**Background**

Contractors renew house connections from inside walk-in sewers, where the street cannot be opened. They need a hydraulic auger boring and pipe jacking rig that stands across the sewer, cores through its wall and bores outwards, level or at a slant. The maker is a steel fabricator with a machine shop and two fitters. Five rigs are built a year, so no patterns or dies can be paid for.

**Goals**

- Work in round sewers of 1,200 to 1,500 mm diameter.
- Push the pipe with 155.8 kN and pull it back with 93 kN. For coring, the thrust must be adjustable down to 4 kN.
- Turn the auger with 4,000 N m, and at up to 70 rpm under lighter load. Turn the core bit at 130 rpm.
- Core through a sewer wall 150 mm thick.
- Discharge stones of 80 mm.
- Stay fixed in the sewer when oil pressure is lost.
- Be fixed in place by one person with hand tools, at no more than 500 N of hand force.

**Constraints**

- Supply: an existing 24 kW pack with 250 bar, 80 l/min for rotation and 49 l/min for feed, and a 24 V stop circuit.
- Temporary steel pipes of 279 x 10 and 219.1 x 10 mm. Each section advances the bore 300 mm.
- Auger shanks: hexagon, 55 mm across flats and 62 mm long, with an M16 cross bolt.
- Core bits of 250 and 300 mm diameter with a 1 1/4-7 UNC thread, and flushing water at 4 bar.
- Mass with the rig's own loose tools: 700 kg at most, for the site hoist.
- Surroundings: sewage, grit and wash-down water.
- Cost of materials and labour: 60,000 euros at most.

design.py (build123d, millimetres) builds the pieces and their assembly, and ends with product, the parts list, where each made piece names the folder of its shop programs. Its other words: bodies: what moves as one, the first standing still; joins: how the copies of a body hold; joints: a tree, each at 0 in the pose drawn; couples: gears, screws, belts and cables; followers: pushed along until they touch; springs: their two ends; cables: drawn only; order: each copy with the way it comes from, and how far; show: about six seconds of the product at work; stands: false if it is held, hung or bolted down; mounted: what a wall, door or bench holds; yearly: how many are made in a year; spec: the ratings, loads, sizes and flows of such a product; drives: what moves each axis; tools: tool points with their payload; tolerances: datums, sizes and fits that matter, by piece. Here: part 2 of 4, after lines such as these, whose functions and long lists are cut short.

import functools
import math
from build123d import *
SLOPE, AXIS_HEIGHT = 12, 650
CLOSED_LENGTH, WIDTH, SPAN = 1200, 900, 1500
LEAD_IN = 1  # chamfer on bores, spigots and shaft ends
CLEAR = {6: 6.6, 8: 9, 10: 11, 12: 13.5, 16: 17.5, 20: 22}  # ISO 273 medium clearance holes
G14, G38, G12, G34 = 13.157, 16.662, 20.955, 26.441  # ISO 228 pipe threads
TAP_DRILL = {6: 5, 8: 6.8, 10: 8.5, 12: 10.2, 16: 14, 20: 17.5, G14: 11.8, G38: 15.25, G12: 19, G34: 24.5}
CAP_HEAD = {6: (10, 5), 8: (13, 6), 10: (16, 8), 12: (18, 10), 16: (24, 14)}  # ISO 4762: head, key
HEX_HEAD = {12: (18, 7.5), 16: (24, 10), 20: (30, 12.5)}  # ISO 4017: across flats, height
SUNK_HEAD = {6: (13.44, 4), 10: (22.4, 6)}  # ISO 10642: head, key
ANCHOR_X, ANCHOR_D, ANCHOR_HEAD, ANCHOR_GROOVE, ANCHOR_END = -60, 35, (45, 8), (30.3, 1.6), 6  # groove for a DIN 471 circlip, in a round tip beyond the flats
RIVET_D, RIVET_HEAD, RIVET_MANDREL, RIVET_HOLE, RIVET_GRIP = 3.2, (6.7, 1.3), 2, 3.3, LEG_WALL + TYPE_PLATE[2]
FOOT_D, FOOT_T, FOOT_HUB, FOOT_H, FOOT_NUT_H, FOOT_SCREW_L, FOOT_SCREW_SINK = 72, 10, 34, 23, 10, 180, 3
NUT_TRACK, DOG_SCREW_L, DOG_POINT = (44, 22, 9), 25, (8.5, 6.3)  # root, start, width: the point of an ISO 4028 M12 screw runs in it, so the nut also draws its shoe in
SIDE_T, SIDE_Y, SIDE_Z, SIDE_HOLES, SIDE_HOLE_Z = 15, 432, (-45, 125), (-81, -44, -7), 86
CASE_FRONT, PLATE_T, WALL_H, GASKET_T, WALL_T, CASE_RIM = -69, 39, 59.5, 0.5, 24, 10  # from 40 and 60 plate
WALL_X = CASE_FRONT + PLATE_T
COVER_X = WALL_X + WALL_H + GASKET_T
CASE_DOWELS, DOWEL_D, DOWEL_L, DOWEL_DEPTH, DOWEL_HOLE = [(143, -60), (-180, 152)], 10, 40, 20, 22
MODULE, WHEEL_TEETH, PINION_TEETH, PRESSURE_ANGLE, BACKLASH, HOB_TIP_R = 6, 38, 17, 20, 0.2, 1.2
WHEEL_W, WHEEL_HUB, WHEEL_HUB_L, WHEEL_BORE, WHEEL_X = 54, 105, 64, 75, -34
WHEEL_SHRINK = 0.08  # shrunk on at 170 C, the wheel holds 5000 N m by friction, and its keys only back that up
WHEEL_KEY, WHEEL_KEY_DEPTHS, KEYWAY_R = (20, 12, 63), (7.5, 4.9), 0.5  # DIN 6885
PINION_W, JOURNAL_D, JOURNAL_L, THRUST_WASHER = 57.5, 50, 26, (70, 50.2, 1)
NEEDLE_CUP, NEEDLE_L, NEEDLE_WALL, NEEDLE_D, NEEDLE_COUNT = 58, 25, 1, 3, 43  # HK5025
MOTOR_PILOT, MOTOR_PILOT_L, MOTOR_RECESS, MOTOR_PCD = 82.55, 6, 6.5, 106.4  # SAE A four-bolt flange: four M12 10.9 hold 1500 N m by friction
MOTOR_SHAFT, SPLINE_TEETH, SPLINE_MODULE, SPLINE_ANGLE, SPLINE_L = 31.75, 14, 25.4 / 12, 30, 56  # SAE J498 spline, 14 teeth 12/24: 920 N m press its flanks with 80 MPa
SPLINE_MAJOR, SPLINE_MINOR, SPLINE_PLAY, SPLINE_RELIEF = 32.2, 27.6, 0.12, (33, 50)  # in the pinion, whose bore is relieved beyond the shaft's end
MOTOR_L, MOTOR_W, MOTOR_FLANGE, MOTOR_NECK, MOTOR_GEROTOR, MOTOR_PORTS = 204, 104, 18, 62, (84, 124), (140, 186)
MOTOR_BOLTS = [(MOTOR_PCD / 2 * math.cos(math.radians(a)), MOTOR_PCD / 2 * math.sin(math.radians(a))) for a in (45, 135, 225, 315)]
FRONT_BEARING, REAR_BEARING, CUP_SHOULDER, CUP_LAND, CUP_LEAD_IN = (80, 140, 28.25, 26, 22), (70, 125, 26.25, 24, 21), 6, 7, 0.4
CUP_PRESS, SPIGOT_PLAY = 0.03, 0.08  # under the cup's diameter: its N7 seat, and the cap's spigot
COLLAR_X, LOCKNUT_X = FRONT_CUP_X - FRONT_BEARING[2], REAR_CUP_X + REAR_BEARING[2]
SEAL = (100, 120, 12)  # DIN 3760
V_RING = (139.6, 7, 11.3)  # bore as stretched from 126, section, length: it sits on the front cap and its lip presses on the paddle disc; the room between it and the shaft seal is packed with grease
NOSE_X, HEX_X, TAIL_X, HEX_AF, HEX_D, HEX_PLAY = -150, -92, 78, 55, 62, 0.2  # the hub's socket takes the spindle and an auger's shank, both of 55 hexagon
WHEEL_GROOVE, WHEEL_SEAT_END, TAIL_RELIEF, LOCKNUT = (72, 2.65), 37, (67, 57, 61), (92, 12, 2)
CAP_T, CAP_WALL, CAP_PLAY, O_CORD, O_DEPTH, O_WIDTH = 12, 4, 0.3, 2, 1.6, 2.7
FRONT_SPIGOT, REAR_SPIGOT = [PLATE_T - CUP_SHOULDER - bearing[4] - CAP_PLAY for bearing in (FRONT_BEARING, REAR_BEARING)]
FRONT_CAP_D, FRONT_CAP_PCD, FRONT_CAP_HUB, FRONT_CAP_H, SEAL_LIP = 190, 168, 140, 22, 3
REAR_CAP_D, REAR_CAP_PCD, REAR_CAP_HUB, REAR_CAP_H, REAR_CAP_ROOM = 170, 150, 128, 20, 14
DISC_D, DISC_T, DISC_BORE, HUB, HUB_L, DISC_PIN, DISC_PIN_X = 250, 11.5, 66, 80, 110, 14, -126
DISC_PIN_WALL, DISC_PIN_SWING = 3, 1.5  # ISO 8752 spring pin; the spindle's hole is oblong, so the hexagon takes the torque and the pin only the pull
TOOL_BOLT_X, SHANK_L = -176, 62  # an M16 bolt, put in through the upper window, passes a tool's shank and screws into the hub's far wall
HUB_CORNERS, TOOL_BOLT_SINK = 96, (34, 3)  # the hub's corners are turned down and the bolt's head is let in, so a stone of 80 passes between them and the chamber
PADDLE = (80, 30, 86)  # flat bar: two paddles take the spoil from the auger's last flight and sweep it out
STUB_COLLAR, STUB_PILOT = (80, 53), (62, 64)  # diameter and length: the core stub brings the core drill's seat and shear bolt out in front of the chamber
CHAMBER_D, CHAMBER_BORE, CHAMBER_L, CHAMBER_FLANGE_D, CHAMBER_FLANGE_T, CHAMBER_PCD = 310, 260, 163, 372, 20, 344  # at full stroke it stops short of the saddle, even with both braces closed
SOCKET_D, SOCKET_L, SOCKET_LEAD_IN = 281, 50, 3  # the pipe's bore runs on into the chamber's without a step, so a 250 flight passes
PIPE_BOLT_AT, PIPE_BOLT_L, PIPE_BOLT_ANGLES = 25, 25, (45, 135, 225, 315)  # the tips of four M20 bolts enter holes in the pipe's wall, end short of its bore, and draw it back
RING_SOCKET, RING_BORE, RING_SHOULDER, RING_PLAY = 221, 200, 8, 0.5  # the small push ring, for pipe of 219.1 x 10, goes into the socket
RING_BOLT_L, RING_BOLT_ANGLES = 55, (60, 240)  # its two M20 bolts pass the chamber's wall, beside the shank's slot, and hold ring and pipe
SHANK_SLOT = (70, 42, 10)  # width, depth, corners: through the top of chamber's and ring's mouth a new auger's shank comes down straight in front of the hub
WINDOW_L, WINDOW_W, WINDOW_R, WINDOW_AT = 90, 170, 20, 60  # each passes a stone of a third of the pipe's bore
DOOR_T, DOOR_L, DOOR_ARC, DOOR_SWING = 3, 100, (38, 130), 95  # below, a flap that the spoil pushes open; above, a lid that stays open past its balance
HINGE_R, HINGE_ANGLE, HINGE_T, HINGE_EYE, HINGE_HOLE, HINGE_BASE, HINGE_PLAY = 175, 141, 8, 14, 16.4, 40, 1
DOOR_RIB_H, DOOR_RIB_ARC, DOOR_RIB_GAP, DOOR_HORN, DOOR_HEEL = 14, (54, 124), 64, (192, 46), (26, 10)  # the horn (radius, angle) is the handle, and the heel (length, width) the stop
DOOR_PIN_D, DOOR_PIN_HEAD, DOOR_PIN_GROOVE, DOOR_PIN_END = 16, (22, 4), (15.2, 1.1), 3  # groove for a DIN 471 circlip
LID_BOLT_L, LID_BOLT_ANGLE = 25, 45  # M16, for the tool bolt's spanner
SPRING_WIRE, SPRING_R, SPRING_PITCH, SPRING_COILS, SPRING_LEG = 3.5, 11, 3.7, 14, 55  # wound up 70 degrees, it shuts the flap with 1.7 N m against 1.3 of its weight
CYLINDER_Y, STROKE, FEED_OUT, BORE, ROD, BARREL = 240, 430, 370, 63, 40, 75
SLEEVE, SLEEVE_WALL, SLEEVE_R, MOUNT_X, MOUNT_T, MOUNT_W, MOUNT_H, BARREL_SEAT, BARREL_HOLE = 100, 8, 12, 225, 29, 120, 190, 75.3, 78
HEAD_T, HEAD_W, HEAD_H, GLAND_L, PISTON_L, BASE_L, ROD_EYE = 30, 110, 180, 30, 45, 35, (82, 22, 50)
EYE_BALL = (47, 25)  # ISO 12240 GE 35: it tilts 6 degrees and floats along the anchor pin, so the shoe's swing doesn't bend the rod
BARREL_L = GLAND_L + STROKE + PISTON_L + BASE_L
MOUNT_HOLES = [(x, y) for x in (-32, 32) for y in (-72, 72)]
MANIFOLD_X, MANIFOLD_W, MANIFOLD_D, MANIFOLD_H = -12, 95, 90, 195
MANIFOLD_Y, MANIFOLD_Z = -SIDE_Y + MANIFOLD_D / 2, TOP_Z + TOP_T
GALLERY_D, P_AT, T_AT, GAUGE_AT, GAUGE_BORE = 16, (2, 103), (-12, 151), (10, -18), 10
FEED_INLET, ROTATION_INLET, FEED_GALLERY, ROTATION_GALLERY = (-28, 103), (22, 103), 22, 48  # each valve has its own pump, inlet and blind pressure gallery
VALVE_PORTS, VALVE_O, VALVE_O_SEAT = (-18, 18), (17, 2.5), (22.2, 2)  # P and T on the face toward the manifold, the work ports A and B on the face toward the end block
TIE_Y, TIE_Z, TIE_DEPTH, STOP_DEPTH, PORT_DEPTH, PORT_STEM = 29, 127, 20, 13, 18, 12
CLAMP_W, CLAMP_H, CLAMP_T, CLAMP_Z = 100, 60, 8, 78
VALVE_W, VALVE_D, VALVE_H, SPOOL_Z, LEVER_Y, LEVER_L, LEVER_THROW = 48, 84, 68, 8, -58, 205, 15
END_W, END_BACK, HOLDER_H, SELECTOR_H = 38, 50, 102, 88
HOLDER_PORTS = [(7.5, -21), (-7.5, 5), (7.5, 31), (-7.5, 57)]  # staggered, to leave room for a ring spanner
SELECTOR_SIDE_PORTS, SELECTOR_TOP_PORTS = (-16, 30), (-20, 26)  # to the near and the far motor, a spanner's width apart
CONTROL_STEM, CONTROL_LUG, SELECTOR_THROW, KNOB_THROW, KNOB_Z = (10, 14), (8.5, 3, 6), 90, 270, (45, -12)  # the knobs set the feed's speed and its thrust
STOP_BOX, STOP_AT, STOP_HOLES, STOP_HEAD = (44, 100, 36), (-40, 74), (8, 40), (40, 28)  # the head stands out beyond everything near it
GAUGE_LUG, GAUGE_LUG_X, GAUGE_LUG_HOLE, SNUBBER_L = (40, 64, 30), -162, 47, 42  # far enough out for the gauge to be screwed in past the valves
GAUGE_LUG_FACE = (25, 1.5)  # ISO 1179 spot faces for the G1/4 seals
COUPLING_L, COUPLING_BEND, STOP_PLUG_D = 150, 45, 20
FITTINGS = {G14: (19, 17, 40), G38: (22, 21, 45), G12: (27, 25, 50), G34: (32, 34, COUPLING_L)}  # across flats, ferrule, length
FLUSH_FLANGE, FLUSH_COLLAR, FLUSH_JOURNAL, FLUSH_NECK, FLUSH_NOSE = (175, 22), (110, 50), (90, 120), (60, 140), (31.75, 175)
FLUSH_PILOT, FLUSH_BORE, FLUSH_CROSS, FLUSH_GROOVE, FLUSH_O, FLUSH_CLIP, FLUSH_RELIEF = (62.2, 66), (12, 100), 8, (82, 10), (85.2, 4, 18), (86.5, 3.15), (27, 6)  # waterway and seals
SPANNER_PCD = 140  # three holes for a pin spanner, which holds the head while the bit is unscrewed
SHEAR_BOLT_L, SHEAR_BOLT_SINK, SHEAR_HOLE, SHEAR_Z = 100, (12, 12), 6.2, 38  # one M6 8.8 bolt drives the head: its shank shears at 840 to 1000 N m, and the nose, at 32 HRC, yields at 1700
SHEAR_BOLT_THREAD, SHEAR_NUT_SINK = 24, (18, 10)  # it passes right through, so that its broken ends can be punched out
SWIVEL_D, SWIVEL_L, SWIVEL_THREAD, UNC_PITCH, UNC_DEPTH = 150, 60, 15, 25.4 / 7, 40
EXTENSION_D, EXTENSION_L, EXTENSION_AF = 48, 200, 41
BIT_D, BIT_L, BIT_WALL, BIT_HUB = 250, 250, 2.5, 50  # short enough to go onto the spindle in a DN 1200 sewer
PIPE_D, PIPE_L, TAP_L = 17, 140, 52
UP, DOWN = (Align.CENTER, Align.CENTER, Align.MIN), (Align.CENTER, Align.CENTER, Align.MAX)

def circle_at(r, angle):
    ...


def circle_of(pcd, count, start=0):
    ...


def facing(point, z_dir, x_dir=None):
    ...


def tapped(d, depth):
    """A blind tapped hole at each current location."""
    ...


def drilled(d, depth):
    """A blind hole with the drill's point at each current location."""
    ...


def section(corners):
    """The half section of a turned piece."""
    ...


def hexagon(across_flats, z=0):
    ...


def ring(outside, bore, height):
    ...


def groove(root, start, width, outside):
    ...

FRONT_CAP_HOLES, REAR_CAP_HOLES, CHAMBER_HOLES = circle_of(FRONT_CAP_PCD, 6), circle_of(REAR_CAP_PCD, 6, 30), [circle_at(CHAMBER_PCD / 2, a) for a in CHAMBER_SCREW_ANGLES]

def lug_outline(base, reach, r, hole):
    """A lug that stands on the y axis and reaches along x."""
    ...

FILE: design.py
# ---------------------------------------------------------------- spindle drive


def gear_outline(teeth):
    """Involute teeth with the root fillets that the hob's rounded tip leaves; the first tooth lies on the x axis."""
    pitch_r, alpha, step = MODULE * teeth / 2, math.radians(PRESSURE_ANGLE), 2 * math.pi / teeth
    base_r, tip_r, half_tooth = pitch_r * math.cos(alpha), pitch_r + MODULE, (math.pi * MODULE - 2 * BACKLASH) / 4
    depth = 1.25 * MODULE - HOB_TIP_R
    corner = half_tooth + depth * math.tan(alpha) + HOB_TIP_R / math.cos(alpha)

    def fillet_point(lean):
        along, across = pitch_r - depth - HOB_TIP_R * math.cos(lean), depth * math.tan(lean) + HOB_TIP_R * math.sin(lean)
        return math.hypot(along, across), (corner + depth * math.tan(lean)) / pitch_r - math.atan2(across, along)

    def flank_point(r):
        roll = math.acos(base_r / r)
        return r, half_tooth / pitch_r + math.tan(alpha) - alpha - math.tan(roll) + roll

    root = [fillet_point(math.radians(lean)) for lean in (0, 20, 36, 48, 57, 64, 90 - PRESSURE_ANGLE)]
    flank = root[-1:] + [flank_point(root[-1][0] + (tip_r - root[-1][0]) * k / 6) for k in range(1, 7)]
    tip, floor = [(tip_r, s * flank[-1][1]) for s in (-1, 0, 1)], [root[0], (root[0][0], step / 2), (root[0][0], step - root[0][1])]
    with BuildSketch() as outline:
        with BuildLine():
            for k in range(teeth):
                for curve, points, side in ((Spline, root, -1), (Spline, flank, -1), (ThreePointArc, tip, 1), (Spline, flank, 1), (Spline, root, 1), (ThreePointArc, floor, 1)):
                    curve(*[circle_at(r, math.degrees(k * step + side * angle)) for r, angle in points])
        make_face()
    return outline.sketch


WHEEL_D, PINION_D = MODULE * (WHEEL_TEETH + 2), MODULE * (PINION_TEETH + 2)
WHEEL_RIM = (WALL_X + COVER_X - WHEEL_W) / 2 - WHEEL_X
WHEEL_OUTLINE = [(WHEEL_BORE, WHEEL_HUB_L, LEAD_IN), (WHEEL_HUB, WHEEL_HUB_L, LEAD_IN), (WHEEL_HUB, WHEEL_RIM + WHEEL_W), (WHEEL_D, WHEEL_RIM + WHEEL_W), (WHEEL_D, WHEEL_RIM), (WHEEL_HUB, WHEEL_RIM),
                 (WHEEL_HUB, 0, LEAD_IN), (WHEEL_BORE, 0, LEAD_IN)]
WHEEL_KEYWAYS = WHEEL_BORE + 2 * WHEEL_KEY_DEPTHS[1]


def make_wheel():
    with BuildPart() as wheel:
        revolve(section(WHEEL_OUTLINE))
        extrude(gear_outline(WHEEL_TEETH), WHEEL_HUB_L, dir=(0, 0, 1), mode=Mode.INTERSECT)
        with BuildSketch():
            RectangleRounded(WHEEL_KEYWAYS, WHEEL_KEY[0], KEYWAY_R)
        extrude(amount=WHEEL_HUB_L, mode=Mode.SUBTRACT)
    return wheel.part


def spline_corners(major, minor, play):
    """The outline of the motor's spline, with teeth wider by play; its involute flanks are drawn straight"""
    pitch_r, lean = SPLINE_MODULE * SPLINE_TEETH / 2, math.tan(math.radians(SPLINE_ANGLE))
    half = [(d / 2, math.degrees((math.pi * SPLINE_MODULE / 4 + play / 2 - (d / 2 - pitch_r) * lean) / pitch_r)) for d in (major, minor)]
    tooth = [(r, -angle) for r, angle in half[::-1]] + half
    return [circle_at(r, angle + 360 * k / SPLINE_TEETH) for k in range(SPLINE_TEETH) for r, angle in tooth]


PINION_L, PINION_SPLINE = PINION_W + 2 * JOURNAL_L, spline_corners(SPLINE_MAJOR, SPLINE_MINOR, SPLINE_PLAY)
PINION_OUTLINE = [(SPLINE_MINOR, PINION_L, LEAD_IN), (JOURNAL_D, PINION_L, LEAD_IN), (JOURNAL_D, JOURNAL_L + PINION_W), (PINION_D, JOURNAL_L + PINION_W), (PINION_D, JOURNAL_L), (JOURNAL_D, JOURNAL_L),
                  (JOURNAL_D, 0, LEAD_IN), (SPLINE_RELIEF[0], 0, LEAD_IN), SPLINE_RELIEF, (SPLINE_MINOR, SPLINE_RELIEF[1] + 2)]


def make_pinion():
    with BuildPart() as pinion:
        revolve(section(PINION_OUTLINE))
        extrude(gear_outline(PINION_TEETH), PINION_L, dir=(0, 0, 1), mode=Mode.INTERSECT)
        with BuildSketch():
            Polygon(*PINION_SPLINE, align=None)
        extrude(amount=PINION_L, mode=Mode.SUBTRACT)
    return pinion.part


FRONT_SEAT, REAR_SEAT, WHEEL_SEAT = FRONT_BEARING[0] + 0.02, REAR_BEARING[0] + 0.02, WHEEL_BORE + WHEEL_SHRINK  # m6, m6, t6
SPINDLE_OUTLINE = [(0, TAIL_X), (REAR_BEARING[0], TAIL_X, 1.5), (REAR_BEARING[0], TAIL_RELIEF[2]), (REAR_SEAT, TAIL_RELIEF[1]), (REAR_SEAT, WHEEL_SEAT_END), (WHEEL_SEAT, WHEEL_SEAT_END, 0.5), (WHEEL_SEAT, WHEEL_X),
                   (FRONT_SEAT, WHEEL_X, 0.5), (FRONT_SEAT, COLLAR_X), (SEAL[0], COLLAR_X), (SEAL[0], HEX_X, 2), (HEX_D, HEX_X), (HEX_D, NOSE_X, 3), (0, NOSE_X)]
KEY_X, WHEEL_CLIP_X = WHEEL_X + WHEEL_HUB_L / 2, WHEEL_X + WHEEL_HUB_L
CHAMBER_X, HUB_X = CASE_FRONT - CHAMBER_FLANGE_T, HEX_X - DISC_T
WINDOW_X, TOOL_X = CHAMBER_X - WINDOW_AT, HUB_X - HUB_L  # augers and the core stub seat on the hub's face
KEY_FLOOR, SPINDLE_PIN_HOLE = WHEEL_BORE / 2 - WHEEL_KEY_DEPTHS[0], DISC_PIN + 0.2


def spindle_pin_slot():
    with BuildSketch(Plane.XZ) as slot:
        with Locations((0, DISC_PIN_X)):
            SlotCenterToCenter(DISC_PIN_SWING, SPINDLE_PIN_HOLE)
    return slot.sketch


def make_spindle():
    with BuildPart() as spindle:
        revolve(section(SPINDLE_OUTLINE))
        revolve(groove(WHEEL_GROOVE[0], WHEEL_CLIP_X, WHEEL_GROOVE[1], WHEEL_BORE), mode=Mode.SUBTRACT)
        revolve(groove(TAIL_RELIEF[0], TAIL_RELIEF[1], TAIL_RELIEF[2] - TAIL_RELIEF[1], REAR_BEARING[0]), mode=Mode.SUBTRACT)
        with BuildSketch(Plane.XY.offset(NOSE_X)):
            Circle(HEX_D)
            RegularPolygon(HEX_AF / 2, 6, major_radius=False, mode=Mode.SUBTRACT)
        extrude(amount=HEX_X - NOSE_X, mode=Mode.SUBTRACT)
        with BuildSketch(*[Plane((s * KEY_FLOOR, 0, KEY_X), (0, 0, 1), (s, 0, 0)) for s in (1, -1)]):
            SlotOverall(WHEEL_KEY[2], WHEEL_KEY[0])
        extrude(amount=WHEEL_KEY[1], mode=Mode.SUBTRACT)
        extrude(spindle_pin_slot(), HEX_D / 2, both=True, mode=Mode.SUBTRACT)
    return spindle.part


def cap_outside(bore, spigot, d, hub, height):
    return [(hub, height, LEAD_IN), (hub, CAP_T), (d, CAP_T, LEAD_IN), (d, 0), (bore - SPIGOT_PLAY, 0), (bore - SPIGOT_PLAY, -spigot, 0.5)]


SEAL_SEAT = FRONT_CAP_H - SEAL[2] - 0.5
FRONT_CAP_BODY = cap_outside(FRONT_BEARING[1], FRONT_SPIGOT, FRONT_CAP_D, FRONT_CAP_HUB, FRONT_CAP_H)
FRONT_CAP_BORE = [(FRONT_BEARING[1] - 2 * CAP_WALL, -FRONT_SPIGOT), (FRONT_BEARING[1] - 2 * CAP_WALL, SEAL_SEAT - SEAL_LIP), (SEAL[0] + 10, SEAL_SEAT - SEAL_LIP), (SEAL[0] + 10, SEAL_SEAT), (SEAL[1], SEAL_SEAT), (SEAL[1], FRONT_CAP_H, LEAD_IN)]
REAR_CAP_BODY = cap_outside(REAR_BEARING[1], REAR_SPIGOT, REAR_CAP_D, REAR_CAP_HUB, REAR_CAP_H)
REAR_CAP_BORE = [(REAR_BEARING[1] - 2 * CAP_WALL, -REAR_SPIGOT), (REAR_BEARING[1] - 2 * CAP_WALL, REAR_CAP_ROOM), (0, REAR_CAP_ROOM), (0, REAR_CAP_H)]


def make_front_cap():
    with BuildPart() as cap:
        revolve(section(FRONT_CAP_BODY + FRONT_CAP_BORE))
        with Locations(*FRONT_CAP_HOLES):
            Hole(CLEAR[8] / 2)
    return cap.part


def make_rear_cap():
    with BuildPart() as cap:
        revolve(section(REAR_CAP_BODY + REAR_CAP_BORE))
        with Locations(*REAR_CAP_HOLES):
            Hole(CLEAR[8] / 2)
    return cap.part


def make_paddle_disc():
    return ring(DISC_D, DISC_BORE, DISC_T)


HUB_SOCKET, HUB_PILOT, HUB_MOUTH = HEX_AF + HEX_PLAY, HEX_AF - 0.5, 5


def make_paddle_hub():
    with BuildPart() as hub:
        Box(HUB, HUB, HUB_L, align=UP)
        Cylinder(HUB_CORNERS / 2, HUB_L, align=UP, mode=Mode.INTERSECT)
        extrude(hexagon(HUB_SOCKET), HUB_L, mode=Mode.SUBTRACT)
        with Locations(Pos(0, 0, 0), facing((0, 0, HUB_L), (0, 0, -1))):
            Cone(HUB_PILOT / 2 + HUB_MOUTH, HUB_PILOT / 2, HUB_MOUTH, align=UP, mode=Mode.SUBTRACT)
        with Locations(facing((0, 0, HUB_X - DISC_PIN_X), (0, 1, 0))):
            Hole(DISC_PIN / 2)
        with Locations(facing((0, HUB / 2, HUB_X - TOOL_BOLT_X), (0, 1, 0))):
            CounterBoreHole(16 / 2, CLEAR[16] / 2, HUB / 2)
            Hole(TOOL_BOLT_SINK[0] / 2, TOOL_BOLT_SINK[1])
    return hub.part


def make_paddle():
    with BuildPart() as paddle:
        Box(*PADDLE, align=(Align.MIN, Align.CENTER, Align.MIN))
    return paddle.part


STUB_L = STUB_COLLAR[1] + STUB_PILOT[1]
STUB_OUTLINE = [(0, STUB_L), (STUB_PILOT[0], STUB_L, 3), (STUB_PILOT[0], STUB_COLLAR[1]), (*STUB_COLLAR, LEAD_IN), (STUB_COLLAR[0], 0, LEAD_IN), (HEX_D, 0), (HEX_D, -SHANK_L, 3), (0, -SHANK_L)]


def make_core_stub():
    with BuildPart() as stub:
        revolve(section(STUB_OUTLINE))
        with BuildSketch():
            Circle(HEX_D)
            RegularPolygon(HEX_AF / 2, 6, major_radius=False, mode=Mode.SUBTRACT)
        extrude(amount=-SHANK_L, mode=Mode.SUBTRACT)
        with Locations(facing((0, 0, TOOL_X - TOOL_BOLT_X), (0, 1, 0))):
            Hole(CLEAR[16] / 2)
        with Locations(facing((0, 0, STUB_COLLAR[1] + SHEAR_Z), (0, 1, 0))):
            Hole(SHEAR_HOLE / 2)
    return stub.part


def make_chamber_flange():
    with BuildPart() as flange:
        Cylinder(CHAMBER_FLANGE_D / 2, CHAMBER_FLANGE_T, align=UP)
        Hole(FRONT_CAP_D / 2 + 0.25)  # centres on the front cap
        with Locations(*CHAMBER_HOLES):
            Hole(CLEAR[12] / 2)
    return flange.part


def radial(r, z, angles):
    return [Rot(0, 0, a) * facing((r, 0, z), (1, 0, 0)) for a in angles]


CHAMBER_R, CHAMBER_WALL, SOCKET_Z = CHAMBER_D / 2, (CHAMBER_D - CHAMBER_BORE) / 2, CHAMBER_L - SOCKET_L
CHAMBER_OUTLINE = [(SOCKET_D, CHAMBER_L, SOCKET_LEAD_IN), (CHAMBER_D, CHAMBER_L, LEAD_IN), (CHAMBER_D, 0), (CHAMBER_BORE, 0), (CHAMBER_BORE, SOCKET_Z), (SOCKET_D, SOCKET_Z)]


def shank_slot(mouth):
    with BuildSketch(Plane.XZ) as slot:
        with Locations((0, mouth)):
            RectangleRounded(SHANK_SLOT[0], 2 * SHANK_SLOT[1], SHANK_SLOT[2])
    return slot.sketch


def make_spoil_chamber():
    with BuildPart() as chamber:
        revolve(section(CHAMBER_OUTLINE))
        with BuildSketch(Plane.XZ):  # spoil leaves by the lower window; tools are coupled through the upper one, with the pack off
            with Locations((0, WINDOW_AT)):
                RectangleRounded(WINDOW_W, WINDOW_L, WINDOW_R)
        extrude(amount=CHAMBER_D, both=True, mode=Mode.SUBTRACT)
        extrude(shank_slot(CHAMBER_L), -CHAMBER_D, mode=Mode.SUBTRACT)
        with Locations(*radial(CHAMBER_R, SOCKET_Z + PIPE_BOLT_AT, PIPE_BOLT_ANGLES)):
            Hole(20 / 2, CHAMBER_WALL)
        with Locations(*radial(CHAMBER_R, SOCKET_Z + PIPE_BOLT_AT, RING_BOLT_ANGLES)):
            Hole(CLEAR[20] / 2, CHAMBER_WALL)
        with Locations(*radial(CHAMBER_R, WINDOW_AT, [LID_BOLT_ANGLE])):
            Hole(16 / 2, CHAMBER_WALL + 1)
    return chamber.part


DOOR_R, HINGE_AT = CHAMBER_R + DOOR_T, circle_at(HINGE_R, HINGE_ANGLE)


def make_chamber_door():
    start, end = DOOR_ARC
    with BuildPart() as door:
        with BuildSketch():
            with BuildLine():
                outer, inner = [CenterArc((0, 0), r, start, end - start) for r in (DOOR_R, CHAMBER_R)]
                Line(outer @ 0, inner @ 0)
                Line(outer @ 1, inner @ 1)
            make_face()
        extrude(amount=DOOR_L / 2, both=True)
        with Locations(*radial(DOOR_R, 0, [LID_BOLT_ANGLE])):
            Hole(CLEAR[16] / 2, DOOR_T + 1)
    return door.part


def bar_between(start, end, width):
    SlotCenterPoint((Vector(start) + Vector(end)) / 2, end, width)


def make_door_rib():
    middle, (heel, heel_w) = DOOR_R + DOOR_RIB_H / 2, DOOR_HEEL
    seated = math.degrees(math.acos((HINGE_R**2 + heel**2 - (CHAMBER_R + heel_w / 2) ** 2) / (2 * HINGE_R * heel)))  # where the heel meets the chamber
    with BuildPart() as rib:
        with BuildSketch():
            SlotArc(CenterArc((0, 0), middle, DOOR_RIB_ARC[0], DOOR_RIB_ARC[1] - DOOR_RIB_ARC[0], mode=Mode.PRIVATE), DOOR_RIB_H)
            for angle, end in zip(DOOR_RIB_ARC, (circle_at(*DOOR_HORN), HINGE_AT)):
                bar_between(circle_at(middle, angle), end, DOOR_RIB_H)
            bar_between(HINGE_AT, Vector(HINGE_AT) + circle_at(heel, HINGE_ANGLE + 180 - seated - DOOR_SWING), heel_w)
            with Locations(HINGE_AT):
                Circle(HINGE_EYE)
                Circle(HINGE_HOLE / 2, mode=Mode.SUBTRACT)
        extrude(amount=HINGE_T / 2, both=True)
    return rib.part


def make_hinge_lug():
    foot = math.sqrt(CHAMBER_R**2 - (HINGE_BASE / 2) ** 2)
    with BuildPart() as lug:
        extrude(Pos(foot, 0) * lug_outline(HINGE_BASE, HINGE_R - foot, HINGE_EYE, HINGE_HOLE), HINGE_T / 2, both=True)
        Hole(CHAMBER_R, HINGE_T)
    return lug.part


HINGE_L = DOOR_RIB_GAP + 4 * HINGE_T + 2 * HINGE_PLAY
DOOR_PIN_GRIP = HINGE_L + 0.5
DOOR_PIN_L = DOOR_PIN_GRIP + DOOR_PIN_GROOVE[1] + DOOR_PIN_END
DOOR_PIN_OUTLINE = [(0, DOOR_PIN_L), (DOOR_PIN_D, DOOR_PIN_L, LEAD_IN), (DOOR_PIN_D, 0), (DOOR_PIN_HEAD[0], 0), (DOOR_PIN_HEAD[0], -DOOR_PIN_HEAD[1], LEAD_IN), (0, -DOOR_PIN_HEAD[1])]


def make_door_pin():
    with BuildPart() as pin:
        revolve(section(DOOR_PIN_OUTLINE))
        revolve(groove(DOOR_PIN_GROOVE[0], DOOR_PIN_GRIP, DOOR_PIN_GROOVE[1], DOOR_PIN_D), mode=Mode.SUBTRACT)
    return pin.part


RING_D, RING_L = SOCKET_D - RING_PLAY, RING_SHOULDER + SOCKET_L
RING_OUTLINE = [(RING_SOCKET, RING_L, SOCKET_LEAD_IN), (RING_D, RING_L, LEAD_IN), (RING_D, RING_SHOULDER, LEAD_IN), (CHAMBER_BORE - 2 * RING_PLAY, RING_SHOULDER), (CHAMBER_BORE - 2 * RING_PLAY, 0, LEAD_IN),
                (RING_BORE, 0, LEAD_IN), (RING_BORE, RING_SHOULDER), (RING_SOCKET, RING_SHOULDER)]
RING_BOLTS = radial(RING_D / 2, RING_SHOULDER + PIPE_BOLT_AT, RING_BOLT_ANGLES)


def make_small_push_ring():
    with BuildPart() as push:
        revolve(section(RING_OUTLINE))
        extrude(shank_slot(RING_L), -CHAMBER_D, mode=Mode.SUBTRACT)
        with Locations(*RING_BOLTS):
            Hole(20 / 2, RING_BOLT_L)
    return push.part


# ---------------------------------------------------------------- valve group

MANIFOLD_FIXINGS = [(x - MANIFOLD_X, -MANIFOLD_D / 2, SIDE_HOLE_Z - MANIFOLD_Z) for x in SIDE_HOLES[1:]]
TIES = [(s * MANIFOLD_W / 2, y, TIE_Z) for s in (-1, 1) for y in (-TIE_Y, TIE_Y)]
STOP_FIXINGS = [(-MANIFOLD_W / 2, STOP_AT[0] + dy, STOP_AT[1]) for dy in STOP_HOLES]
MANIFOLD_PORTS = [(G12, P_AT, -1), (G34, T_AT, -1), (G34, ROTATION_INLET, 1), (G34, T_AT, 1), (G12, FEED_INLET, 1)]  # thread, place, front or back
P_Z, T_Z, INLET_DEPTH = *[TIE_Z + z for z in VALVE_PORTS], (MANIFOLD_D + GALLERY_D) / 2


def make_manifold():
    with BuildPart() as block:
        Box(MANIFOLD_W, MANIFOLD_D, MANIFOLD_H, align=UP)
        with Locations(facing((0, 0, T_Z), (1, 0, 0))):  # both valves share the return
            Hole(GALLERY_D / 2)
        for s, depth in ((-1, FEED_GALLERY), (1, ROTATION_GALLERY)):
            with Locations(facing((s * MANIFOLD_W / 2, 0, P_Z), (s, 0, 0))):
                drilled(GALLERY_D, depth)
        for d, (x, z), s in MANIFOLD_PORTS:
            with Locations(facing((x, s * MANIFOLD_D / 2, z), (0, s, 0))):
                drilled(GALLERY_D, INLET_DEPTH)
                tapped(d, PORT_DEPTH)
        with Locations((*GAUGE_AT, MANIFOLD_H)):
            tapped(G14, PORT_DEPTH)
            drilled(GAUGE_BORE, MANIFOLD_H - P_AT[1])
        with Locations(*[facing(p, (p[0], 0, 0)) for p in TIES], *[facing(p, (0, -1, 0)) for p in MANIFOLD_FIXINGS]):
            tapped(10, TIE_DEPTH)
        with Locations(*[facing(p, (-1, 0, 0)) for p in STOP_FIXINGS]):
            tapped(6, STOP_DEPTH)
    return block.part


def make_clamp_plate():
    with BuildPart() as plate:
        with BuildSketch():
            with Locations((MANIFOLD_X, CLAMP_Z)):
                RectangleRounded(CLAMP_W, CLAMP_H, 4)
        extrude(amount=CLAMP_T)
        with Locations(*[(x, SIDE_HOLE_Z, CLAMP_T) for x in SIDE_HOLES[1:]]):
            CounterSinkHole(CLEAR[10] / 2, SUNK_HEAD[10][0] / 2, counter_sink_angle=90)
    return plate.part


def make_gauge_lug():
    with BuildPart() as lug:
        Box(*GAUGE_LUG, align=(Align.CENTER, Align.MAX, Align.MIN))
        with Locations(Pos(0, -GAUGE_LUG_HOLE, GAUGE_LUG[2]), facing((0, -GAUGE_LUG_HOLE, 0), (0, 0, -1))):
            CounterBoreHole(G14 / 2, GAUGE_LUG_FACE[0] / 2, GAUGE_LUG_FACE[1])
    return lug.part


# ---------------------------------------------------------------- flushing head of the core drill

FLUSH_BODY = [(FLUSH_NOSE[0], FLUSH_NOSE[1], 2.5), (FLUSH_NOSE[0], FLUSH_NECK[1]), (*FLUSH_NECK, LEAD_IN), (FLUSH_NECK[0], FLUSH_JOURNAL[1]), (FLUSH_JOURNAL[0] - 0.1, FLUSH_JOURNAL[1], 2), (FLUSH_JOURNAL[0] - 0.1, FLUSH_COLLAR[1]),
              (*FLUSH_COLLAR, LEAD_IN), (FLUSH_COLLAR[0], FLUSH_FLANGE[1]), (*FLUSH_FLANGE, LEAD_IN), (FLUSH_FLANGE[0], 0)]
FLUSH_OUTLINE = [(0, FLUSH_NOSE[1]), *FLUSH_BODY, (FLUSH_PILOT[0], 0, LEAD_IN), FLUSH_PILOT, (0, FLUSH_PILOT[1])]
WATER_Z, FLUSH_CLIP_Z = FLUSH_COLLAR[1] + SWIVEL_L / 2, FLUSH_COLLAR[1] + SWIVEL_L + 0.2
FLUSH_GROOVES = [(FLUSH_GROOVE[0], WATER_Z - FLUSH_GROOVE[1] / 2, FLUSH_GROOVE[1]), *[(FLUSH_O[0], WATER_Z + s * FLUSH_O[2] - FLUSH_O[1] / 2, FLUSH_O[1]) for s in (-1, 1)],
                 (FLUSH_CLIP[0], FLUSH_CLIP_Z, FLUSH_CLIP[1])]  # root, start, width: water, two O-rings, circlip
SPANNER_HOLES = circle_of(SPANNER_PCD, 3, 90)


def make_flushing_shaft():
    with BuildPart() as shaft:
        revolve(section(FLUSH_OUTLINE))
        for root, start, width in FLUSH_GROOVES:
            revolve(groove(root, start, width, FLUSH_JOURNAL[0]), mode=Mode.SUBTRACT)
        with Locations((0, 0, FLUSH_NECK[1] + FLUSH_RELIEF[1] / 2)):  # the thread's relief is fully round, without a notch
            Torus(sum(FLUSH_RELIEF) / 2, FLUSH_RELIEF[1] / 2, mode=Mode.SUBTRACT)
        with Locations((0, 0, FLUSH_NOSE[1])):
            Hole(FLUSH_BORE[0] / 2, FLUSH_BORE[1])
        with Locations(facing((0, 0, WATER_Z), (1, 0, 0))):
            Hole(FLUSH_CROSS / 2)
        with Locations(*SPANNER_HOLES):
            Hole(CLEAR[16] / 2)
        for s, (d, depth) in ((1, SHEAR_BOLT_SINK), (-1, SHEAR_NUT_SINK)):
            with Locations(facing((s * FLUSH_COLLAR[0] / 2, 0, SHEAR_Z), (s, 0, 0))):
                CounterBoreHole(SHEAR_HOLE / 2, d / 2, depth, FLUSH_COLLAR[0] / 2)
    return shaft.part


SWIVEL_BODY = [(SWIVEL_D, SWIVEL_L, 2), (SWIVEL_D, 0, 2)]
SWIVEL_BORE = [(FLUSH_JOURNAL[0], 0, 2), (FLUSH_JOURNAL[0], SWIVEL_L, 2)]


def make_swivel_ring():
    with BuildPart() as swivel:
        revolve(section(SWIVEL_BODY + SWIVEL_BORE))
        with Locations(facing((-SWIVEL_D / 2, 0, SWIVEL_L / 2), (-1, 0, 0))):
            Hole(G38 / 2, SWIVEL_THREAD)
            Hole(TAP_DRILL[G38] / 2, SWIVEL_D / 4)
    return swivel.part


# ---------------------------------------------------------------- bought parts


def make_cap_screw(d, length):
    head, key = CAP_HEAD[d]
    with BuildPart() as screw:
        revolve(section([(0, d), (head, d, d / 10), (head, 0), (d, 0), (d, -length, 0.6), (0, -length)]))
        extrude(hexagon(key, d), -0.55 * d, mode=Mode.SUBTRACT)
    return screw.part


def make_sunk_screw(d, length):
    head, key = SUNK_HEAD[d]
    with BuildPart() as screw:
        revolve(section([(0, 0), (head, 0), (d, (d - head) / 2), (d, -length, 0.6), (0, -length)]))
        extrude(hexagon(key), -0.35 * d, mode=Mode.SUBTRACT)
    return screw.part


def make_hex_bolt(d, length):
    flats, height = HEX_HEAD[d]
    with BuildPart() as bolt:
        revolve(section([(0, height), (1.16 * flats, height, flats / 14), (1.16 * flats, 0), (d, 0), (d, -length, 0.6), (0, -length)]))
        extrude(hexagon(flats), length, both=True, mode=Mode.INTERSECT)
    return bolt.part


def make_shoulder_screw():  # ISO 7379 16 x 16, M12
    with BuildPart() as screw:
        revolve(section([(0, 27), (24, 27, 1), (24, 16), (16, 16), (16, 0), (12, 0), (12, -18, 0.6), (0, -18)]))
        extrude(hexagon(8, 27), -6, mode=Mode.SUBTRACT)
    return screw.part


def make_dog_screw():  # ISO 4028 M12
    d, point = DOG_POINT
    with BuildPart() as screw:
        revolve(section([(0, 0), (12, 0, 0.6), (12, point - DOG_SCREW_L, 0.6), (d, point - DOG_SCREW_L), (d, -DOG_SCREW_L), (0, -DOG_SCREW_L)]))
        extrude(hexagon(6), -8, mode=Mode.SUBTRACT)
    return screw.part


def make_foot_screw():
    with BuildPart() as rod:
        revolve(section([(0, 0), (20, 0, 1), (20, -FOOT_SCREW_L, 1), (0, -FOOT_SCREW_L)]))
    return rod.part


def make_jam_nut():  # ISO 4035 M20
    flats = HEX_HEAD[20][0]
    with BuildPart() as nut:
        revolve(section([(20, 0), (1.16 * flats, 0, flats / 14), (1.16 * flats, FOOT_NUT_H, flats / 14), (20, FOOT_NUT_H)]))
        extrude(hexagon(flats), FOOT_NUT_H, mode=Mode.INTERSECT)
    return nut.part


def make_shear_nut():  # ISO 7040 M6
    with BuildPart() as nut:
        revolve(section([(6, 0), (11.6, 0, 0.7), (11.6, 5.2, 0.7), (9.4, 5.2), (8, 7), (6, 7)]))
        extrude(hexagon(10), 7, mode=Mode.INTERSECT)
    return nut.part


def make_dowel():  # ISO 8734
    lead = DOWEL_D / 5
    with BuildPart() as pin:
        revolve(section([(0, 0), (DOWEL_D - 2 * lead * math.tan(math.radians(15)), 0), (DOWEL_D, lead), (DOWEL_D, DOWEL_L), (0, DOWEL_L)]))
        fillet(pin.edges().sort_by(Axis.Z)[-1], 0.8)  # the end that is struck
    return pin.part


def make_blind_rivet_body():  # ISO 15977, as set
    (head, crown), bore, back = RIVET_HEAD, RIVET_MANDREL / 2, -RIVET_GRIP
    with BuildPart() as body:
        with BuildSketch(Plane.XZ):
            with BuildLine():
                Polyline((head / 2, 0.45), (head / 2, 0), (RIVET_D / 2, 0), (RIVET_D / 2, back))
                Spline((RIVET_D / 2, back), (RIVET_D / 2 + 0.7, back - 0.4 * RIVET_D), (0.54 * RIVET_D, back - RIVET_D), tangents=((1, 0), (-0.2, -1)))  # swollen by the mandrel
                Polyline((0.54 * RIVET_D, back - RIVET_D), (bore, back - RIVET_D), (bore, crown))
                ThreePointArc((bore, crown), (0.32 * head, 1.06), (head / 2, 0.45))
            make_face()
        revolve(axis=Axis.Z)
    return body.part


def make_blind_rivet_mandrel():
    tail = -RIVET_GRIP - RIVET_D
    with BuildPart() as mandrel:
        revolve(section([(0, 0.4), (RIVET_MANDREL, 0.4), (RIVET_MANDREL, tail), (0.92 * RIVET_D, tail), (0.92 * RIVET_D, tail - 0.4 * RIVET_D, 0.5), (0, tail - 0.4 * RIVET_D)]))
    return mandrel.part


def make_spring_pin():
    with BuildPart() as pin:
        Cylinder(DISC_PIN / 2, HUB)
        Hole(DISC_PIN / 2 - DISC_PIN_WALL)
        Box(DISC_PIN, 1, HUB, align=(Align.MIN, Align.CENTER, Align.CENTER), mode=Mode.SUBTRACT)
    return pin.part

SPRING_SEATS = [HINGE_ANGLE + s * math.degrees(math.acos((r + SPRING_WIRE / 2 + SPRING_R) / HINGE_R)) for s, r in ((1, CHAMBER_R), (-1, DOOR_R))]  # where its legs lie on chamber and flap
SPRING_L = SPRING_PITCH * (SPRING_COILS + (SPRING_SEATS[1] - SPRING_SEATS[0]) / 360)


def spring_wire():
    with BuildLine() as wire:
        coil = Helix(SPRING_PITCH, SPRING_L, SPRING_R, (0, 0, -SPRING_L / 2))
        for end, sign in ((0, -1), (1, 1)):
            Line(coil @ end, coil @ end + coil % end * sign * SPRING_LEG)
    return Wire(wire.edges())


def make_flap_spring():
    wire = spring_wire()
    with BuildPart() as spring:
        with BuildSketch(Plane(wire @ 0, z_dir=wire % 0)):
            Circle(SPRING_WIRE / 2)
        sweep(path=wire)
    return spring.part


def make_circlip(root, thickness, width):
    with BuildPart() as clip:
        with BuildSketch():
            with Locations((0, 0.2 * width)):
                Circle(root / 2 + 0.8 * width)
            with Locations((0, -root / 2 - 0.4 * width)):
                Rectangle(4 * width, 1.8 * width)
            Circle(root / 2, mode=Mode.SUBTRACT)
            Rectangle(width, root, align=(Align.CENTER, Align.MAX), mode=Mode.SUBTRACT)
            with Locations(*[(s * 1.25 * width, -root / 2 - 0.5 * width) for s in (1, -1)]):
                Circle(width / 4, mode=Mode.SUBTRACT)
        extrude(amount=thickness)
    return clip.part


def make_o_ring(bore, cord):
    with BuildPart() as seal:
        Torus((bore + cord) / 2, cord / 2)
    return seal.part


def make_wheel_key():
    with BuildPart() as key:
        with BuildSketch():
            SlotOverall(WHEEL_KEY[2], WHEEL_KEY[0])
        extrude(amount=WHEEL_KEY[1])
        chamfer(key.edges().group_by(Axis.Z)[-1], 0.6)
    return key.part


def race(bearing, z):
    """Diameter of a taper bearing's outer raceway, z from the cup's back."""
    return bearing[1] - 0.39 * (bearing[1] - bearing[0]) + 2 * z * math.tan(math.radians(16))


def make_bearing_cup(bearing):
    outside, cup = bearing[1], bearing[4]
    with BuildPart() as outer:
        revolve(section([(race(bearing, 0), 0), (outside, 0, 1.5), (outside, cup), (race(bearing, cup), cup)]))
    return outer.part


def make_bearing_cone(bearing):
    bore, outside, width, cone, cup = bearing
    roller, middle = 0.22 * (outside - bore), width / 2
    lean, track = math.radians(16), race(bearing, middle) / 2 - 0.04
    with BuildPart() as inner:
        revolve(section([(bore, width - cone), (2 * track - 2 * roller - 4, width - cone), (2 * track - 2 * roller + 8, width - 5), (2 * track - roller + 4, width - 5), (2 * track - roller + 4, width), (bore, width, 2)]))
        with Locations(*[Rot(0, 0, 18 * k) * Pos(track - roller / 2 * math.cos(lean), 0, middle + roller / 2 * math.sin(lean)) * Rot(0, 16, 0) for k in range(20)]):
            Cylinder(roller / 2, 0.62 * cone)
    return inner.part


def make_needle_bearing_cup():
    with BuildPart() as cup:
        Cylinder(NEEDLE_CUP / 2, NEEDLE_L)
        fillet(cup.edges().filter_by(GeomType.CIRCLE), 0.8 * NEEDLE_WALL)  # drawn and rolled over
        Cylinder(NEEDLE_CUP / 2 - NEEDLE_WALL, NEEDLE_L - 2 * NEEDLE_WALL, mode=Mode.SUBTRACT)
        Cylinder(JOURNAL_D / 2 + 0.2 * NEEDLE_D, NEEDLE_L, mode=Mode.SUBTRACT)  # the lips keep the cage in
    return Pos(0, 0, NEEDLE_L / 2) * cup.part


def make_needle_bearing_cage():
    middle, room = (JOURNAL_D + NEEDLE_D) / 2, NEEDLE_L - 2 * NEEDLE_WALL
    with BuildPart() as cage:
        Cylinder(middle + 0.25 * NEEDLE_D, room - 0.2)
        Cylinder(middle - 0.2 * NEEDLE_D, room, mode=Mode.SUBTRACT)
        with PolarLocations(middle, NEEDLE_COUNT):
            Cylinder(NEEDLE_D / 2 - 0.01, room - 0.4 * NEEDLE_D - 0.6)
    return Pos(0, 0, NEEDLE_L / 2) * cage.part


def make_shaft_seal():
    shaft, outside, width = SEAL
    with BuildPart() as seal:
        revolve(section([(outside, 0, 0.7), (outside, width, 0.7), (outside - 5, width), (outside - 5, 3.5), (shaft + 7, 3.5), (shaft + 8, width - 1), (shaft + 5, width - 1), (shaft, width - 3.5), (shaft + 4, 3), (shaft, 1), (shaft + 5, 0)]))
    return seal.part


def make_v_ring():
    bore, depth, length = V_RING
    rim = bore + 2 * depth
    with BuildPart() as seal:
        revolve(section([(bore, 0), (rim - 3, 0), (rim, 6), (bore + 5, 6), (rim, length - 1.2), (rim - 1, length), (bore, 7.5)]))
    return seal.part


def make_locknut():
    outside, height, _ = LOCKNUT
    with BuildPart() as nut:
        revolve(section([(REAR_BEARING[0], 0), (outside, 0, 3), (outside, height, 0.5), (REAR_BEARING[0], height)]))
        with PolarLocations(outside / 2, 4):
            Box(7, 8, height, align=UP, mode=Mode.SUBTRACT)
    return nut.part


def port(d, depth=PORT_STEM + 2):
    Cylinder(d / 2, depth, align=DOWN, mode=Mode.SUBTRACT)


MOTOR_TAPS = [*[(G12, (0, MOTOR_W / 2, z), (0, 1, 0)) for z in MOTOR_PORTS], (G14, (0, MOTOR_W / 2, (MOTOR_NECK + MOTOR_GEROTOR[0]) / 2), (0, 1, 0))]
BARREL_TAPS = [(G38, (0, HEAD_H / 2, HEAD_T / 2), (0, 1, 0)), (G38, (0, BARREL / 2 - 3, BASE_L / 2 - BARREL_L), (0, 1, 0))]
HOLDER_TAPS = [*[(G38, (x, END_BACK, z), (0, 1, 0)) for x, z in HOLDER_PORTS], (G14, (4, GAUGE_AT[1], HOLDER_H - VALVE_H / 2), (0, 0, 1)), (G14, (0, -VALVE_D / 2, -18), (0, -1, 0))]
SELECTOR_TAPS = [*[(G12, (END_W / 2, 0, z), (1, 0, 0)) for z in SELECTOR_SIDE_PORTS], *[(G12, (0, y, SELECTOR_H - VALVE_H / 2), (0, 0, 1)) for y in SELECTOR_TOP_PORTS]]
KNOB_SEATS, SELECTOR_SEAT = [facing((-END_W / 2, 0, z), (-1, 0, 0), (0, 0, 1)) for z in KNOB_Z], facing((0, -VALVE_D / 2, 20), (0, -1, 0), (0, 0, -1))


def ports(taps):
    for d, point, way in taps:
        with Locations(facing(point, way)):
            port(d)


def make_motor_body():
    with BuildPart() as motor:
        with BuildSketch():
            RectangleRounded(MOTOR_W, MOTOR_W, 12)
        extrude(amount=MOTOR_FLANGE)
        revolve(section([(0, -MOTOR_PILOT_L), (MOTOR_PILOT - 0.05, -MOTOR_PILOT_L, LEAD_IN), (MOTOR_PILOT - 0.05, MOTOR_NECK), (0, MOTOR_NECK)]))
        for start, end, across in ((MOTOR_NECK, MOTOR_GEROTOR[0], MOTOR_W), (*MOTOR_GEROTOR, MOTOR_W - 4), (MOTOR_GEROTOR[1], MOTOR_L, MOTOR_W)):  # bearing housing, gerotor set, valve housing
            with BuildSketch(Plane.XY.offset(start)):
                Rectangle(across, across)
                Rectangle(across - 18, across - 18, rotation=45, mode=Mode.INTERSECT)
            extrude(amount=end - start)
        with Locations(*MOTOR_BOLTS):
            Hole(CLEAR[12] / 2)
        Hole(MOTOR_SHAFT / 2 + 0.03, 70)
        with Locations((0, 0, 40)):
            Cylinder(22, 20.1, mode=Mode.SUBTRACT)
        ports(MOTOR_TAPS)
    return motor.part


def make_motor_shaft():
    end = -68
    with BuildPart() as shaft:
        with BuildSketch(Plane.XY.offset(end)):
            Polygon(*spline_corners(MOTOR_SHAFT, SPLINE_MINOR - 0.6, 0), align=None)
        extrude(amount=SPLINE_L)
        revolve(section([(0, end + SPLINE_L), (MOTOR_SHAFT, end + SPLINE_L), (MOTOR_SHAFT, 69.9), (0, 69.9)]))
        revolve(section([(SPLINE_MINOR, end), (SPLINE_MAJOR, end), (SPLINE_MAJOR, end + 2)]), mode=Mode.SUBTRACT)  # lead-in
        with Locations((0, 0, 40)):  # thrust collar
            Cylinder(21.5, 20)
    return shaft.part


def make_cylinder_barrel():
    with BuildPart() as barrel:
        with BuildSketch():
            RectangleRounded(HEAD_W, HEAD_H, 6)
        extrude(amount=HEAD_T)
        revolve(section([(0, -BARREL_L), (BARREL, -BARREL_L, 2), (BARREL, 0), (BORE, 0), (BORE, HEAD_T + 10, 2), (0, HEAD_T + 10)]))
        with Locations((0, 0, -GLAND_L)):
            Cylinder(BORE / 2, STROKE + PISTON_L, align=DOWN, mode=Mode.SUBTRACT)
        Hole(ROD / 2 + 0.05, 2 * HEAD_T)
        with Locations(*[(x, y, HEAD_T) for x, y in MOUNT_HOLES]):
            Hole(CLEAR[16] / 2, HEAD_T)
        with Locations(facing(*BARREL_TAPS[1][1:])):
            Cylinder(14, 5, align=UP, mode=Mode.SUBTRACT)
        ports(BARREL_TAPS)
    return barrel.part


def make_cylinder_rod():
    eye, width, neck = ROD_EYE
    piston = MOUNT_X - GLAND_L - (STROKE - FEED_OUT) - SPAN / 2 - ANCHOR_X
    with BuildPart() as rod:
        revolve(section([(0, -neck), (ROD, -neck), (ROD, piston), (BORE - 0.1, piston), (BORE - 0.1, piston - PISTON_L), (0, piston - PISTON_L)]))
        Box(width, ROD, neck, align=DOWN)
        with Locations((0, 0, -neck)):
            Cylinder(ROD / 2 + 3, neck - eye / 2 + 4, align=UP)
        Cylinder(eye / 2, width, rotation=(0, 90, 0))
        Sphere(EYE_BALL[0] / 2 + 0.03, rotation=(0, 90, 0), mode=Mode.SUBTRACT)
    return rod.part


def make_rod_eye_ball():
    with BuildPart() as ball:
        Sphere(EYE_BALL[0] / 2)
        Box(EYE_BALL[0], EYE_BALL[0], EYE_BALL[1], mode=Mode.INTERSECT)
        Hole(ANCHOR_D / 2)
    return ball.part


def tie_holes():
    with Locations(*[facing((0, y, 0), (1, 0, 0)) for y in (-TIE_Y, TIE_Y)]):
        Hole(CLEAR[10] / 2)


def valve_ports(width, sides=(-1, 1)):
    return [facing((s * width / 2, 0, z), (s, 0, 0)) for s in sides for z in VALVE_PORTS]


def make_valve_body():
    with BuildPart() as valve:
        Box(VALVE_W, VALVE_D, VALVE_H)
        chamfer(valve.edges().filter_by(Axis.X), 4)
        with Locations((0, 0, SPOOL_Z)):
            Cylinder(15, VALVE_D + 16, rotation=(90, 0, 0))  # spring cap
        with Locations((0, LEVER_Y, SPOOL_Z)):
            Cylinder(19, 36, rotation=(90, 0, 0))  # lever housing
            Cylinder(16, 24, align=UP)
            Sphere(9.05, mode=Mode.SUBTRACT)
        with BuildSketch(Plane((0, LEVER_Y, SPOOL_Z), (0, 1, 0), (1, 0, 0))):  # the slot that ends the lever's throw
            for tilt in (-LEVER_THROW, 0, LEVER_THROW):
                Rectangle(10.1, 30, rotation=tilt, align=(Align.CENTER, Align.MIN))
        extrude(amount=5.1, both=True, mode=Mode.SUBTRACT)
        tie_holes()
        with Locations(*valve_ports(VALVE_W)):
            port(GALLERY_D)
            port(*VALVE_O_SEAT)
    return valve.part


def make_valve_lever():
    with BuildPart() as lever:
        Sphere(9)
        revolve(section([(0, 0), (10, 0), (10, 31), (32, 31), (28, 44), (12, 58), (10, 58), (10, LEVER_L - 50), (14, LEVER_L - 50), (14, LEVER_L + 10, 3), (0, LEVER_L + 10)]))
    return lever.part


def stem_room(throw):
    """The room for a control's stem, and for the lug that ends its throw."""
    (d, depth), (reach, width, height) = CONTROL_STEM, CONTROL_LUG
    with BuildPart() as room:
        Cylinder(d / 2 + 0.05, depth + 0.1, align=DOWN)
        with BuildSketch(Plane.XY.offset(0.1 - height)):
            Polygon((0, 0), *[circle_at(2 * reach, throw * k / 6) for k in range(7)], align=None)
            for angle in (0, throw):
                Rectangle(2 * reach, width + 0.04, rotation=angle, align=(Align.MIN, Align.CENTER))
            Circle(reach + 0.5, mode=Mode.INTERSECT)
        extrude(amount=-height - 0.2)
    return room.part


def control_stem():
    Cylinder(CONTROL_STEM[0] / 2, CONTROL_STEM[1], align=DOWN)
    with Locations((0, 0, -CONTROL_LUG[2])):
        Box(*CONTROL_LUG, align=(Align.MIN, Align.CENTER, Align.MAX))


def make_end_valve(height, taps, side, seats, throw):
    rooms = [seat * stem_room(throw) for seat in seats]
    with BuildPart() as block:
        with Locations((0, END_BACK, -VALVE_H / 2)):
            Box(END_W, VALVE_D / 2 + END_BACK, height, align=(Align.CENTER, Align.MAX, Align.MIN))
        if side > 0:
            with BuildSketch(Plane.XZ.offset(VALVE_D / 2)):  # load-holding cartridge
                with Locations((0, 20)):
                    RegularPolygon(12, 6)
            extrude(amount=10)
        add(rooms, mode=Mode.SUBTRACT)
        tie_holes()
        ports(taps)
        with Locations(*valve_ports(END_W, [side])):
            port(GALLERY_D, 4)
    return block.part


def make_knob():
    with BuildPart() as knob:
        revolve(section([(0, 0), (16, 0), (16, 12), (32, 12, 1), (32, 30, 2), (0, 30)]))
        with PolarLocations(18, 8):
            Cylinder(4, 30, align=UP, mode=Mode.SUBTRACT)
        control_stem()
    return knob.part


def make_selector_lever():
    with BuildPart() as lever:
        Cylinder(12, 14, align=UP)
        with BuildSketch(Plane.XY.offset(8)):
            SlotCenterPoint((32, 0), (64, 0), 14)
        extrude(amount=5)
        control_stem()
    return lever.part


def fitting_stem(d):
    """The threaded stem and the hexagon that every fitting starts with."""
    Cylinder(d / 2, PORT_STEM, align=DOWN)
    extrude(hexagon(FITTINGS[d][0]), 9)


def make_hose_end(d):
    flats, ferrule, length = FITTINGS[d]
    with BuildPart() as fitting:
        fitting_stem(d)
        extrude(hexagon(flats, 12), 11)
        revolve(section([(0, 0), (ferrule - 4, 0), (ferrule - 4, 25), (ferrule, 25), (ferrule, length, 1), (0, length)]))
        Hole(d / 4)
    return fitting.part


def elbow_height(d):
    return 10 + FITTINGS[d][0] * 3 / 4


def tail_place(d, bend=90, turn=0):
    """The heart of an elbow, with z along its tail."""
    return Pos(0, 0, elbow_height(d)) * Rot(0, 0, turn) * Rot(0, bend, 0)


def make_hose_elbow(d, bend=90, turns=(0,), sleeve=0):
    """An elbow; with two tails a tee, and with a sleeve a flat-face coupling."""
    flats, ferrule, length = *FITTINGS[d][:2], COUPLING_L if sleeve else FITTINGS[d][2]
    tails = [tail_place(d, bend, turn) for turn in turns]
    with BuildPart() as fitting:
        fitting_stem(d)
        Cylinder(flats * 0.4, elbow_height(d), align=UP)
        with Locations(tails[0]):
            Sphere(flats * 0.44)
        for tail in tails:
            extrude(tail * hexagon(flats, flats / 2 + 2), 11)
            with Locations(tail):
                Cylinder(flats * 0.36, length, align=UP)
                with Locations((0, 0, length)):
                    Cylinder(ferrule / 2, 20, align=DOWN)
                if sleeve:
                    with Locations((0, 0, 50)):
                        Cylinder(sleeve / 2 - 4, 70, align=UP)
                    with Locations((0, 0, 85)):
                        Cylinder(sleeve / 2, 30, align=UP)
        with Locations((0, 0, elbow_height(d) + 3)):
            Cylinder(d / 4, elbow_height(d) + 3 + PORT_STEM, align=DOWN, mode=Mode.SUBTRACT)
        with Locations(*[tail * Pos(0, 0, length) for tail in tails]):
            Hole(d / 4 - 0.5, length)
    return fitting.part


def make_plug(d):  # DIN 908
    with BuildPart() as plug:
        revolve(section([(0, 4), (d + 5.5, 4, 0.5), (d + 5.5, 0), (d, 0), (d, -14, 1), (0, -14)]))
        extrude(hexagon(10 if d == G12 else 12, 4), -8, mode=Mode.SUBTRACT)
    return plug.part


def make_filler_cap():
    with BuildPart() as cap:
        fitting_stem(G12)
        revolve(section([(0, 9), (24, 9), (24, 14), (40, 14), (40, 30, 3), (0, 30)]))
    return cap.part


def make_sight_glass():
    with BuildPart() as glass:
        fitting_stem(G12)
        with Locations((0, 0, 9)):
            Hole(8, 2)
    return glass.part


def make_snubber():
    with BuildPart() as snubber:
        fitting_stem(G14)
        Cylinder(8.5, SNUBBER_L, align=UP)
        extrude(hexagon(22, SNUBBER_L), -20)
        with Locations((0, 0, SNUBBER_L)):
            port(G14)
        Hole(1.5)
    return snubber.part


def gauge_plane(d, depth):
    """The plane of a gauge's dial, which looks toward -y."""
    return Plane((0, -depth, d / 2 + 10), (1, 0, 0), (0, -1, 0))


def make_gauge_case(d):
    with BuildPart() as case:
        Cylinder(G14 / 2, PORT_STEM, align=DOWN)
        Box(14, 14, 16, align=UP)
        with Locations(gauge_plane(d, -10)):
            Cylinder(d / 2 - 3, 26, align=UP)
    return case.part


def make_gauge_bezel(d):
    with BuildPart() as bezel:
        with Locations(gauge_plane(d, 12)):
            Cylinder(d / 2, 9, align=UP)
            Cylinder(d / 2 - 3, 6, align=UP, mode=Mode.SUBTRACT)
            Hole(d / 2 - 5)
    return bezel.part


def make_gauge_dial(d):
    with BuildPart() as dial:
        with BuildSketch(gauge_plane(d, 16)):
            Circle(d / 2 - 3.05)
        extrude(amount=2)
        with BuildSketch(gauge_plane(d, 18)):
            with PolarLocations(0.34 * d, 9, -45, 270, endpoint=True):
                Rectangle(d / 12, 0.8)
        extrude(amount=-0.4, mode=Mode.SUBTRACT)
        with BuildSketch(gauge_plane(d, 18)):  # pointer
            Circle(d / 20)
            Rectangle(1.6, 0.3 * d, rotation=60, align=(Align.CENTER, Align.MIN))
        extrude(amount=1)
    return dial.part


def make_stop_box():
    with BuildPart() as box:
        Box(*STOP_BOX)
        fillet(box.edges().filter_by(Axis.Y), 3)
        with Locations(*[facing((0, y, 0), (1, 0, 0)) for y in STOP_HOLES]):
            Hole(CLEAR[6] / 2)
        with Locations(facing((0, STOP_BOX[1] / 2, 0), (0, 1, 0))):  # cable gland
            Cylinder(9, 16, align=UP)
    return box.part


def make_stop_button():
    d, height = STOP_HEAD
    with BuildPart() as button:
        revolve(section([(0, 0), (22, 0), (22, height - 12), (d, height - 12), (d, height, 4), (0, height)]))
    return button.part


def make_hose_plug(d):
    with BuildPart() as plug:
        revolve(section([(0, 0), (d - 8, 0, 1), (d - 8, 40), (d - 14, 40), (d - 14, 50), (d, 50, 2), (d, 95, 2), (d - 12, 95), (d - 12, 120, 1), (0, 120)]))
    return plug.part


def make_stop_plug():
    with BuildPart() as plug:
        revolve(section([(0, 0), (12, 0), (17, 14), (17, 42), (STOP_PLUG_D, 42, 1), (STOP_PLUG_D, 56, 1), (12, 56), (12, 60), (0, 60)]))
    return plug.part


def make_drill_extension():
    (thread_d, tip), waterway = FLUSH_NOSE, FLUSH_BORE[0]
    end = EXTENSION_L + tip - FLUSH_NECK[1]
    with BuildPart() as extension:
        revolve(section([(thread_d, 0), (EXTENSION_D, 0, 1), (EXTENSION_D, EXTENSION_L, 1), (thread_d, EXTENSION_L), (thread_d, end, 2.5), (waterway, end), (waterway, UNC_DEPTH), (thread_d, UNC_DEPTH)]))
        with Locations(*[facing((s * EXTENSION_AF / 2, 0, EXTENSION_L - 30), (s, 0, 0), (0, 0, 1)) for s in (1, -1)]):
            Box(25, EXTENSION_D, 10, align=UP, mode=Mode.SUBTRACT)
    return extension.part


def make_core_bit():
    with BuildPart() as bit:
        revolve(section([(FLUSH_NOSE[0], 0), (BIT_HUB, 0), (BIT_HUB, BIT_HUB - 8), (BIT_D - 30, BIT_HUB - 4), (BIT_D, BIT_HUB), (BIT_D, BIT_HUB + BIT_L), (BIT_D - 2 * BIT_WALL, BIT_HUB + BIT_L), (BIT_D - 2 * BIT_WALL, BIT_HUB + 4), (FLUSH_NOSE[0], BIT_HUB + 4)]))
        with Locations((0, 0, BIT_HUB + BIT_L)):
            with PolarLocations(BIT_D / 2 - BIT_WALL / 2, 16):  # diamond segments
                Box(4.5, 24, 10, align=UP)
    return bit.part


def make_water_pipe():
    with BuildPart() as pipe:
        revolve(section([(12, 0), (G38, 0), (G38, PORT_STEM), (PIPE_D, PORT_STEM + 1), (PIPE_D, PIPE_L - PORT_STEM - 1), (G38, PIPE_L - PORT_STEM), (G38, PIPE_L), (12, PIPE_L)]))
    return pipe.part


def make_water_tap():
    with BuildPart() as tap:
        extrude(hexagon(24), TAP_L)
        with Locations(facing((0, 0, TAP_L / 2), (0, -1, 0), (0, 0, 1))):
            Cylinder(7, 24, align=UP)
            with Locations((0, 0, 24)):
                Box(44, 9, 7, align=UP)
        with Locations(Rot(180, 0, 0), Pos(0, 0, TAP_L)):
            port(G38)
        Hole(5, TAP_L)
    return tap.part


def make_water_coupling():
    with BuildPart() as coupling:
        revolve(section([(G38, 0), (24, 0), (24, 16), (40, 20), (40, 30, 1), (12, 30), (12, 14), (G38, 14)]))
        with Locations((0, 16, 30), (0, -16, 30)):  # claws
            Box(14, 6, 8, align=UP)
    return coupling.part


# ---------------------------------------------------------------- places

RIG = Pos(0, 0, AXIS_HEIGHT) * Rot(0, SLOPE, 0)
SIDES = (-1, 1)  # valve side, far side
REAR, FRONT = SHOES = [RIG * Rot(0, 0, a) * Pos(SPAN / 2, 0, 0) for a in (0, 180)]
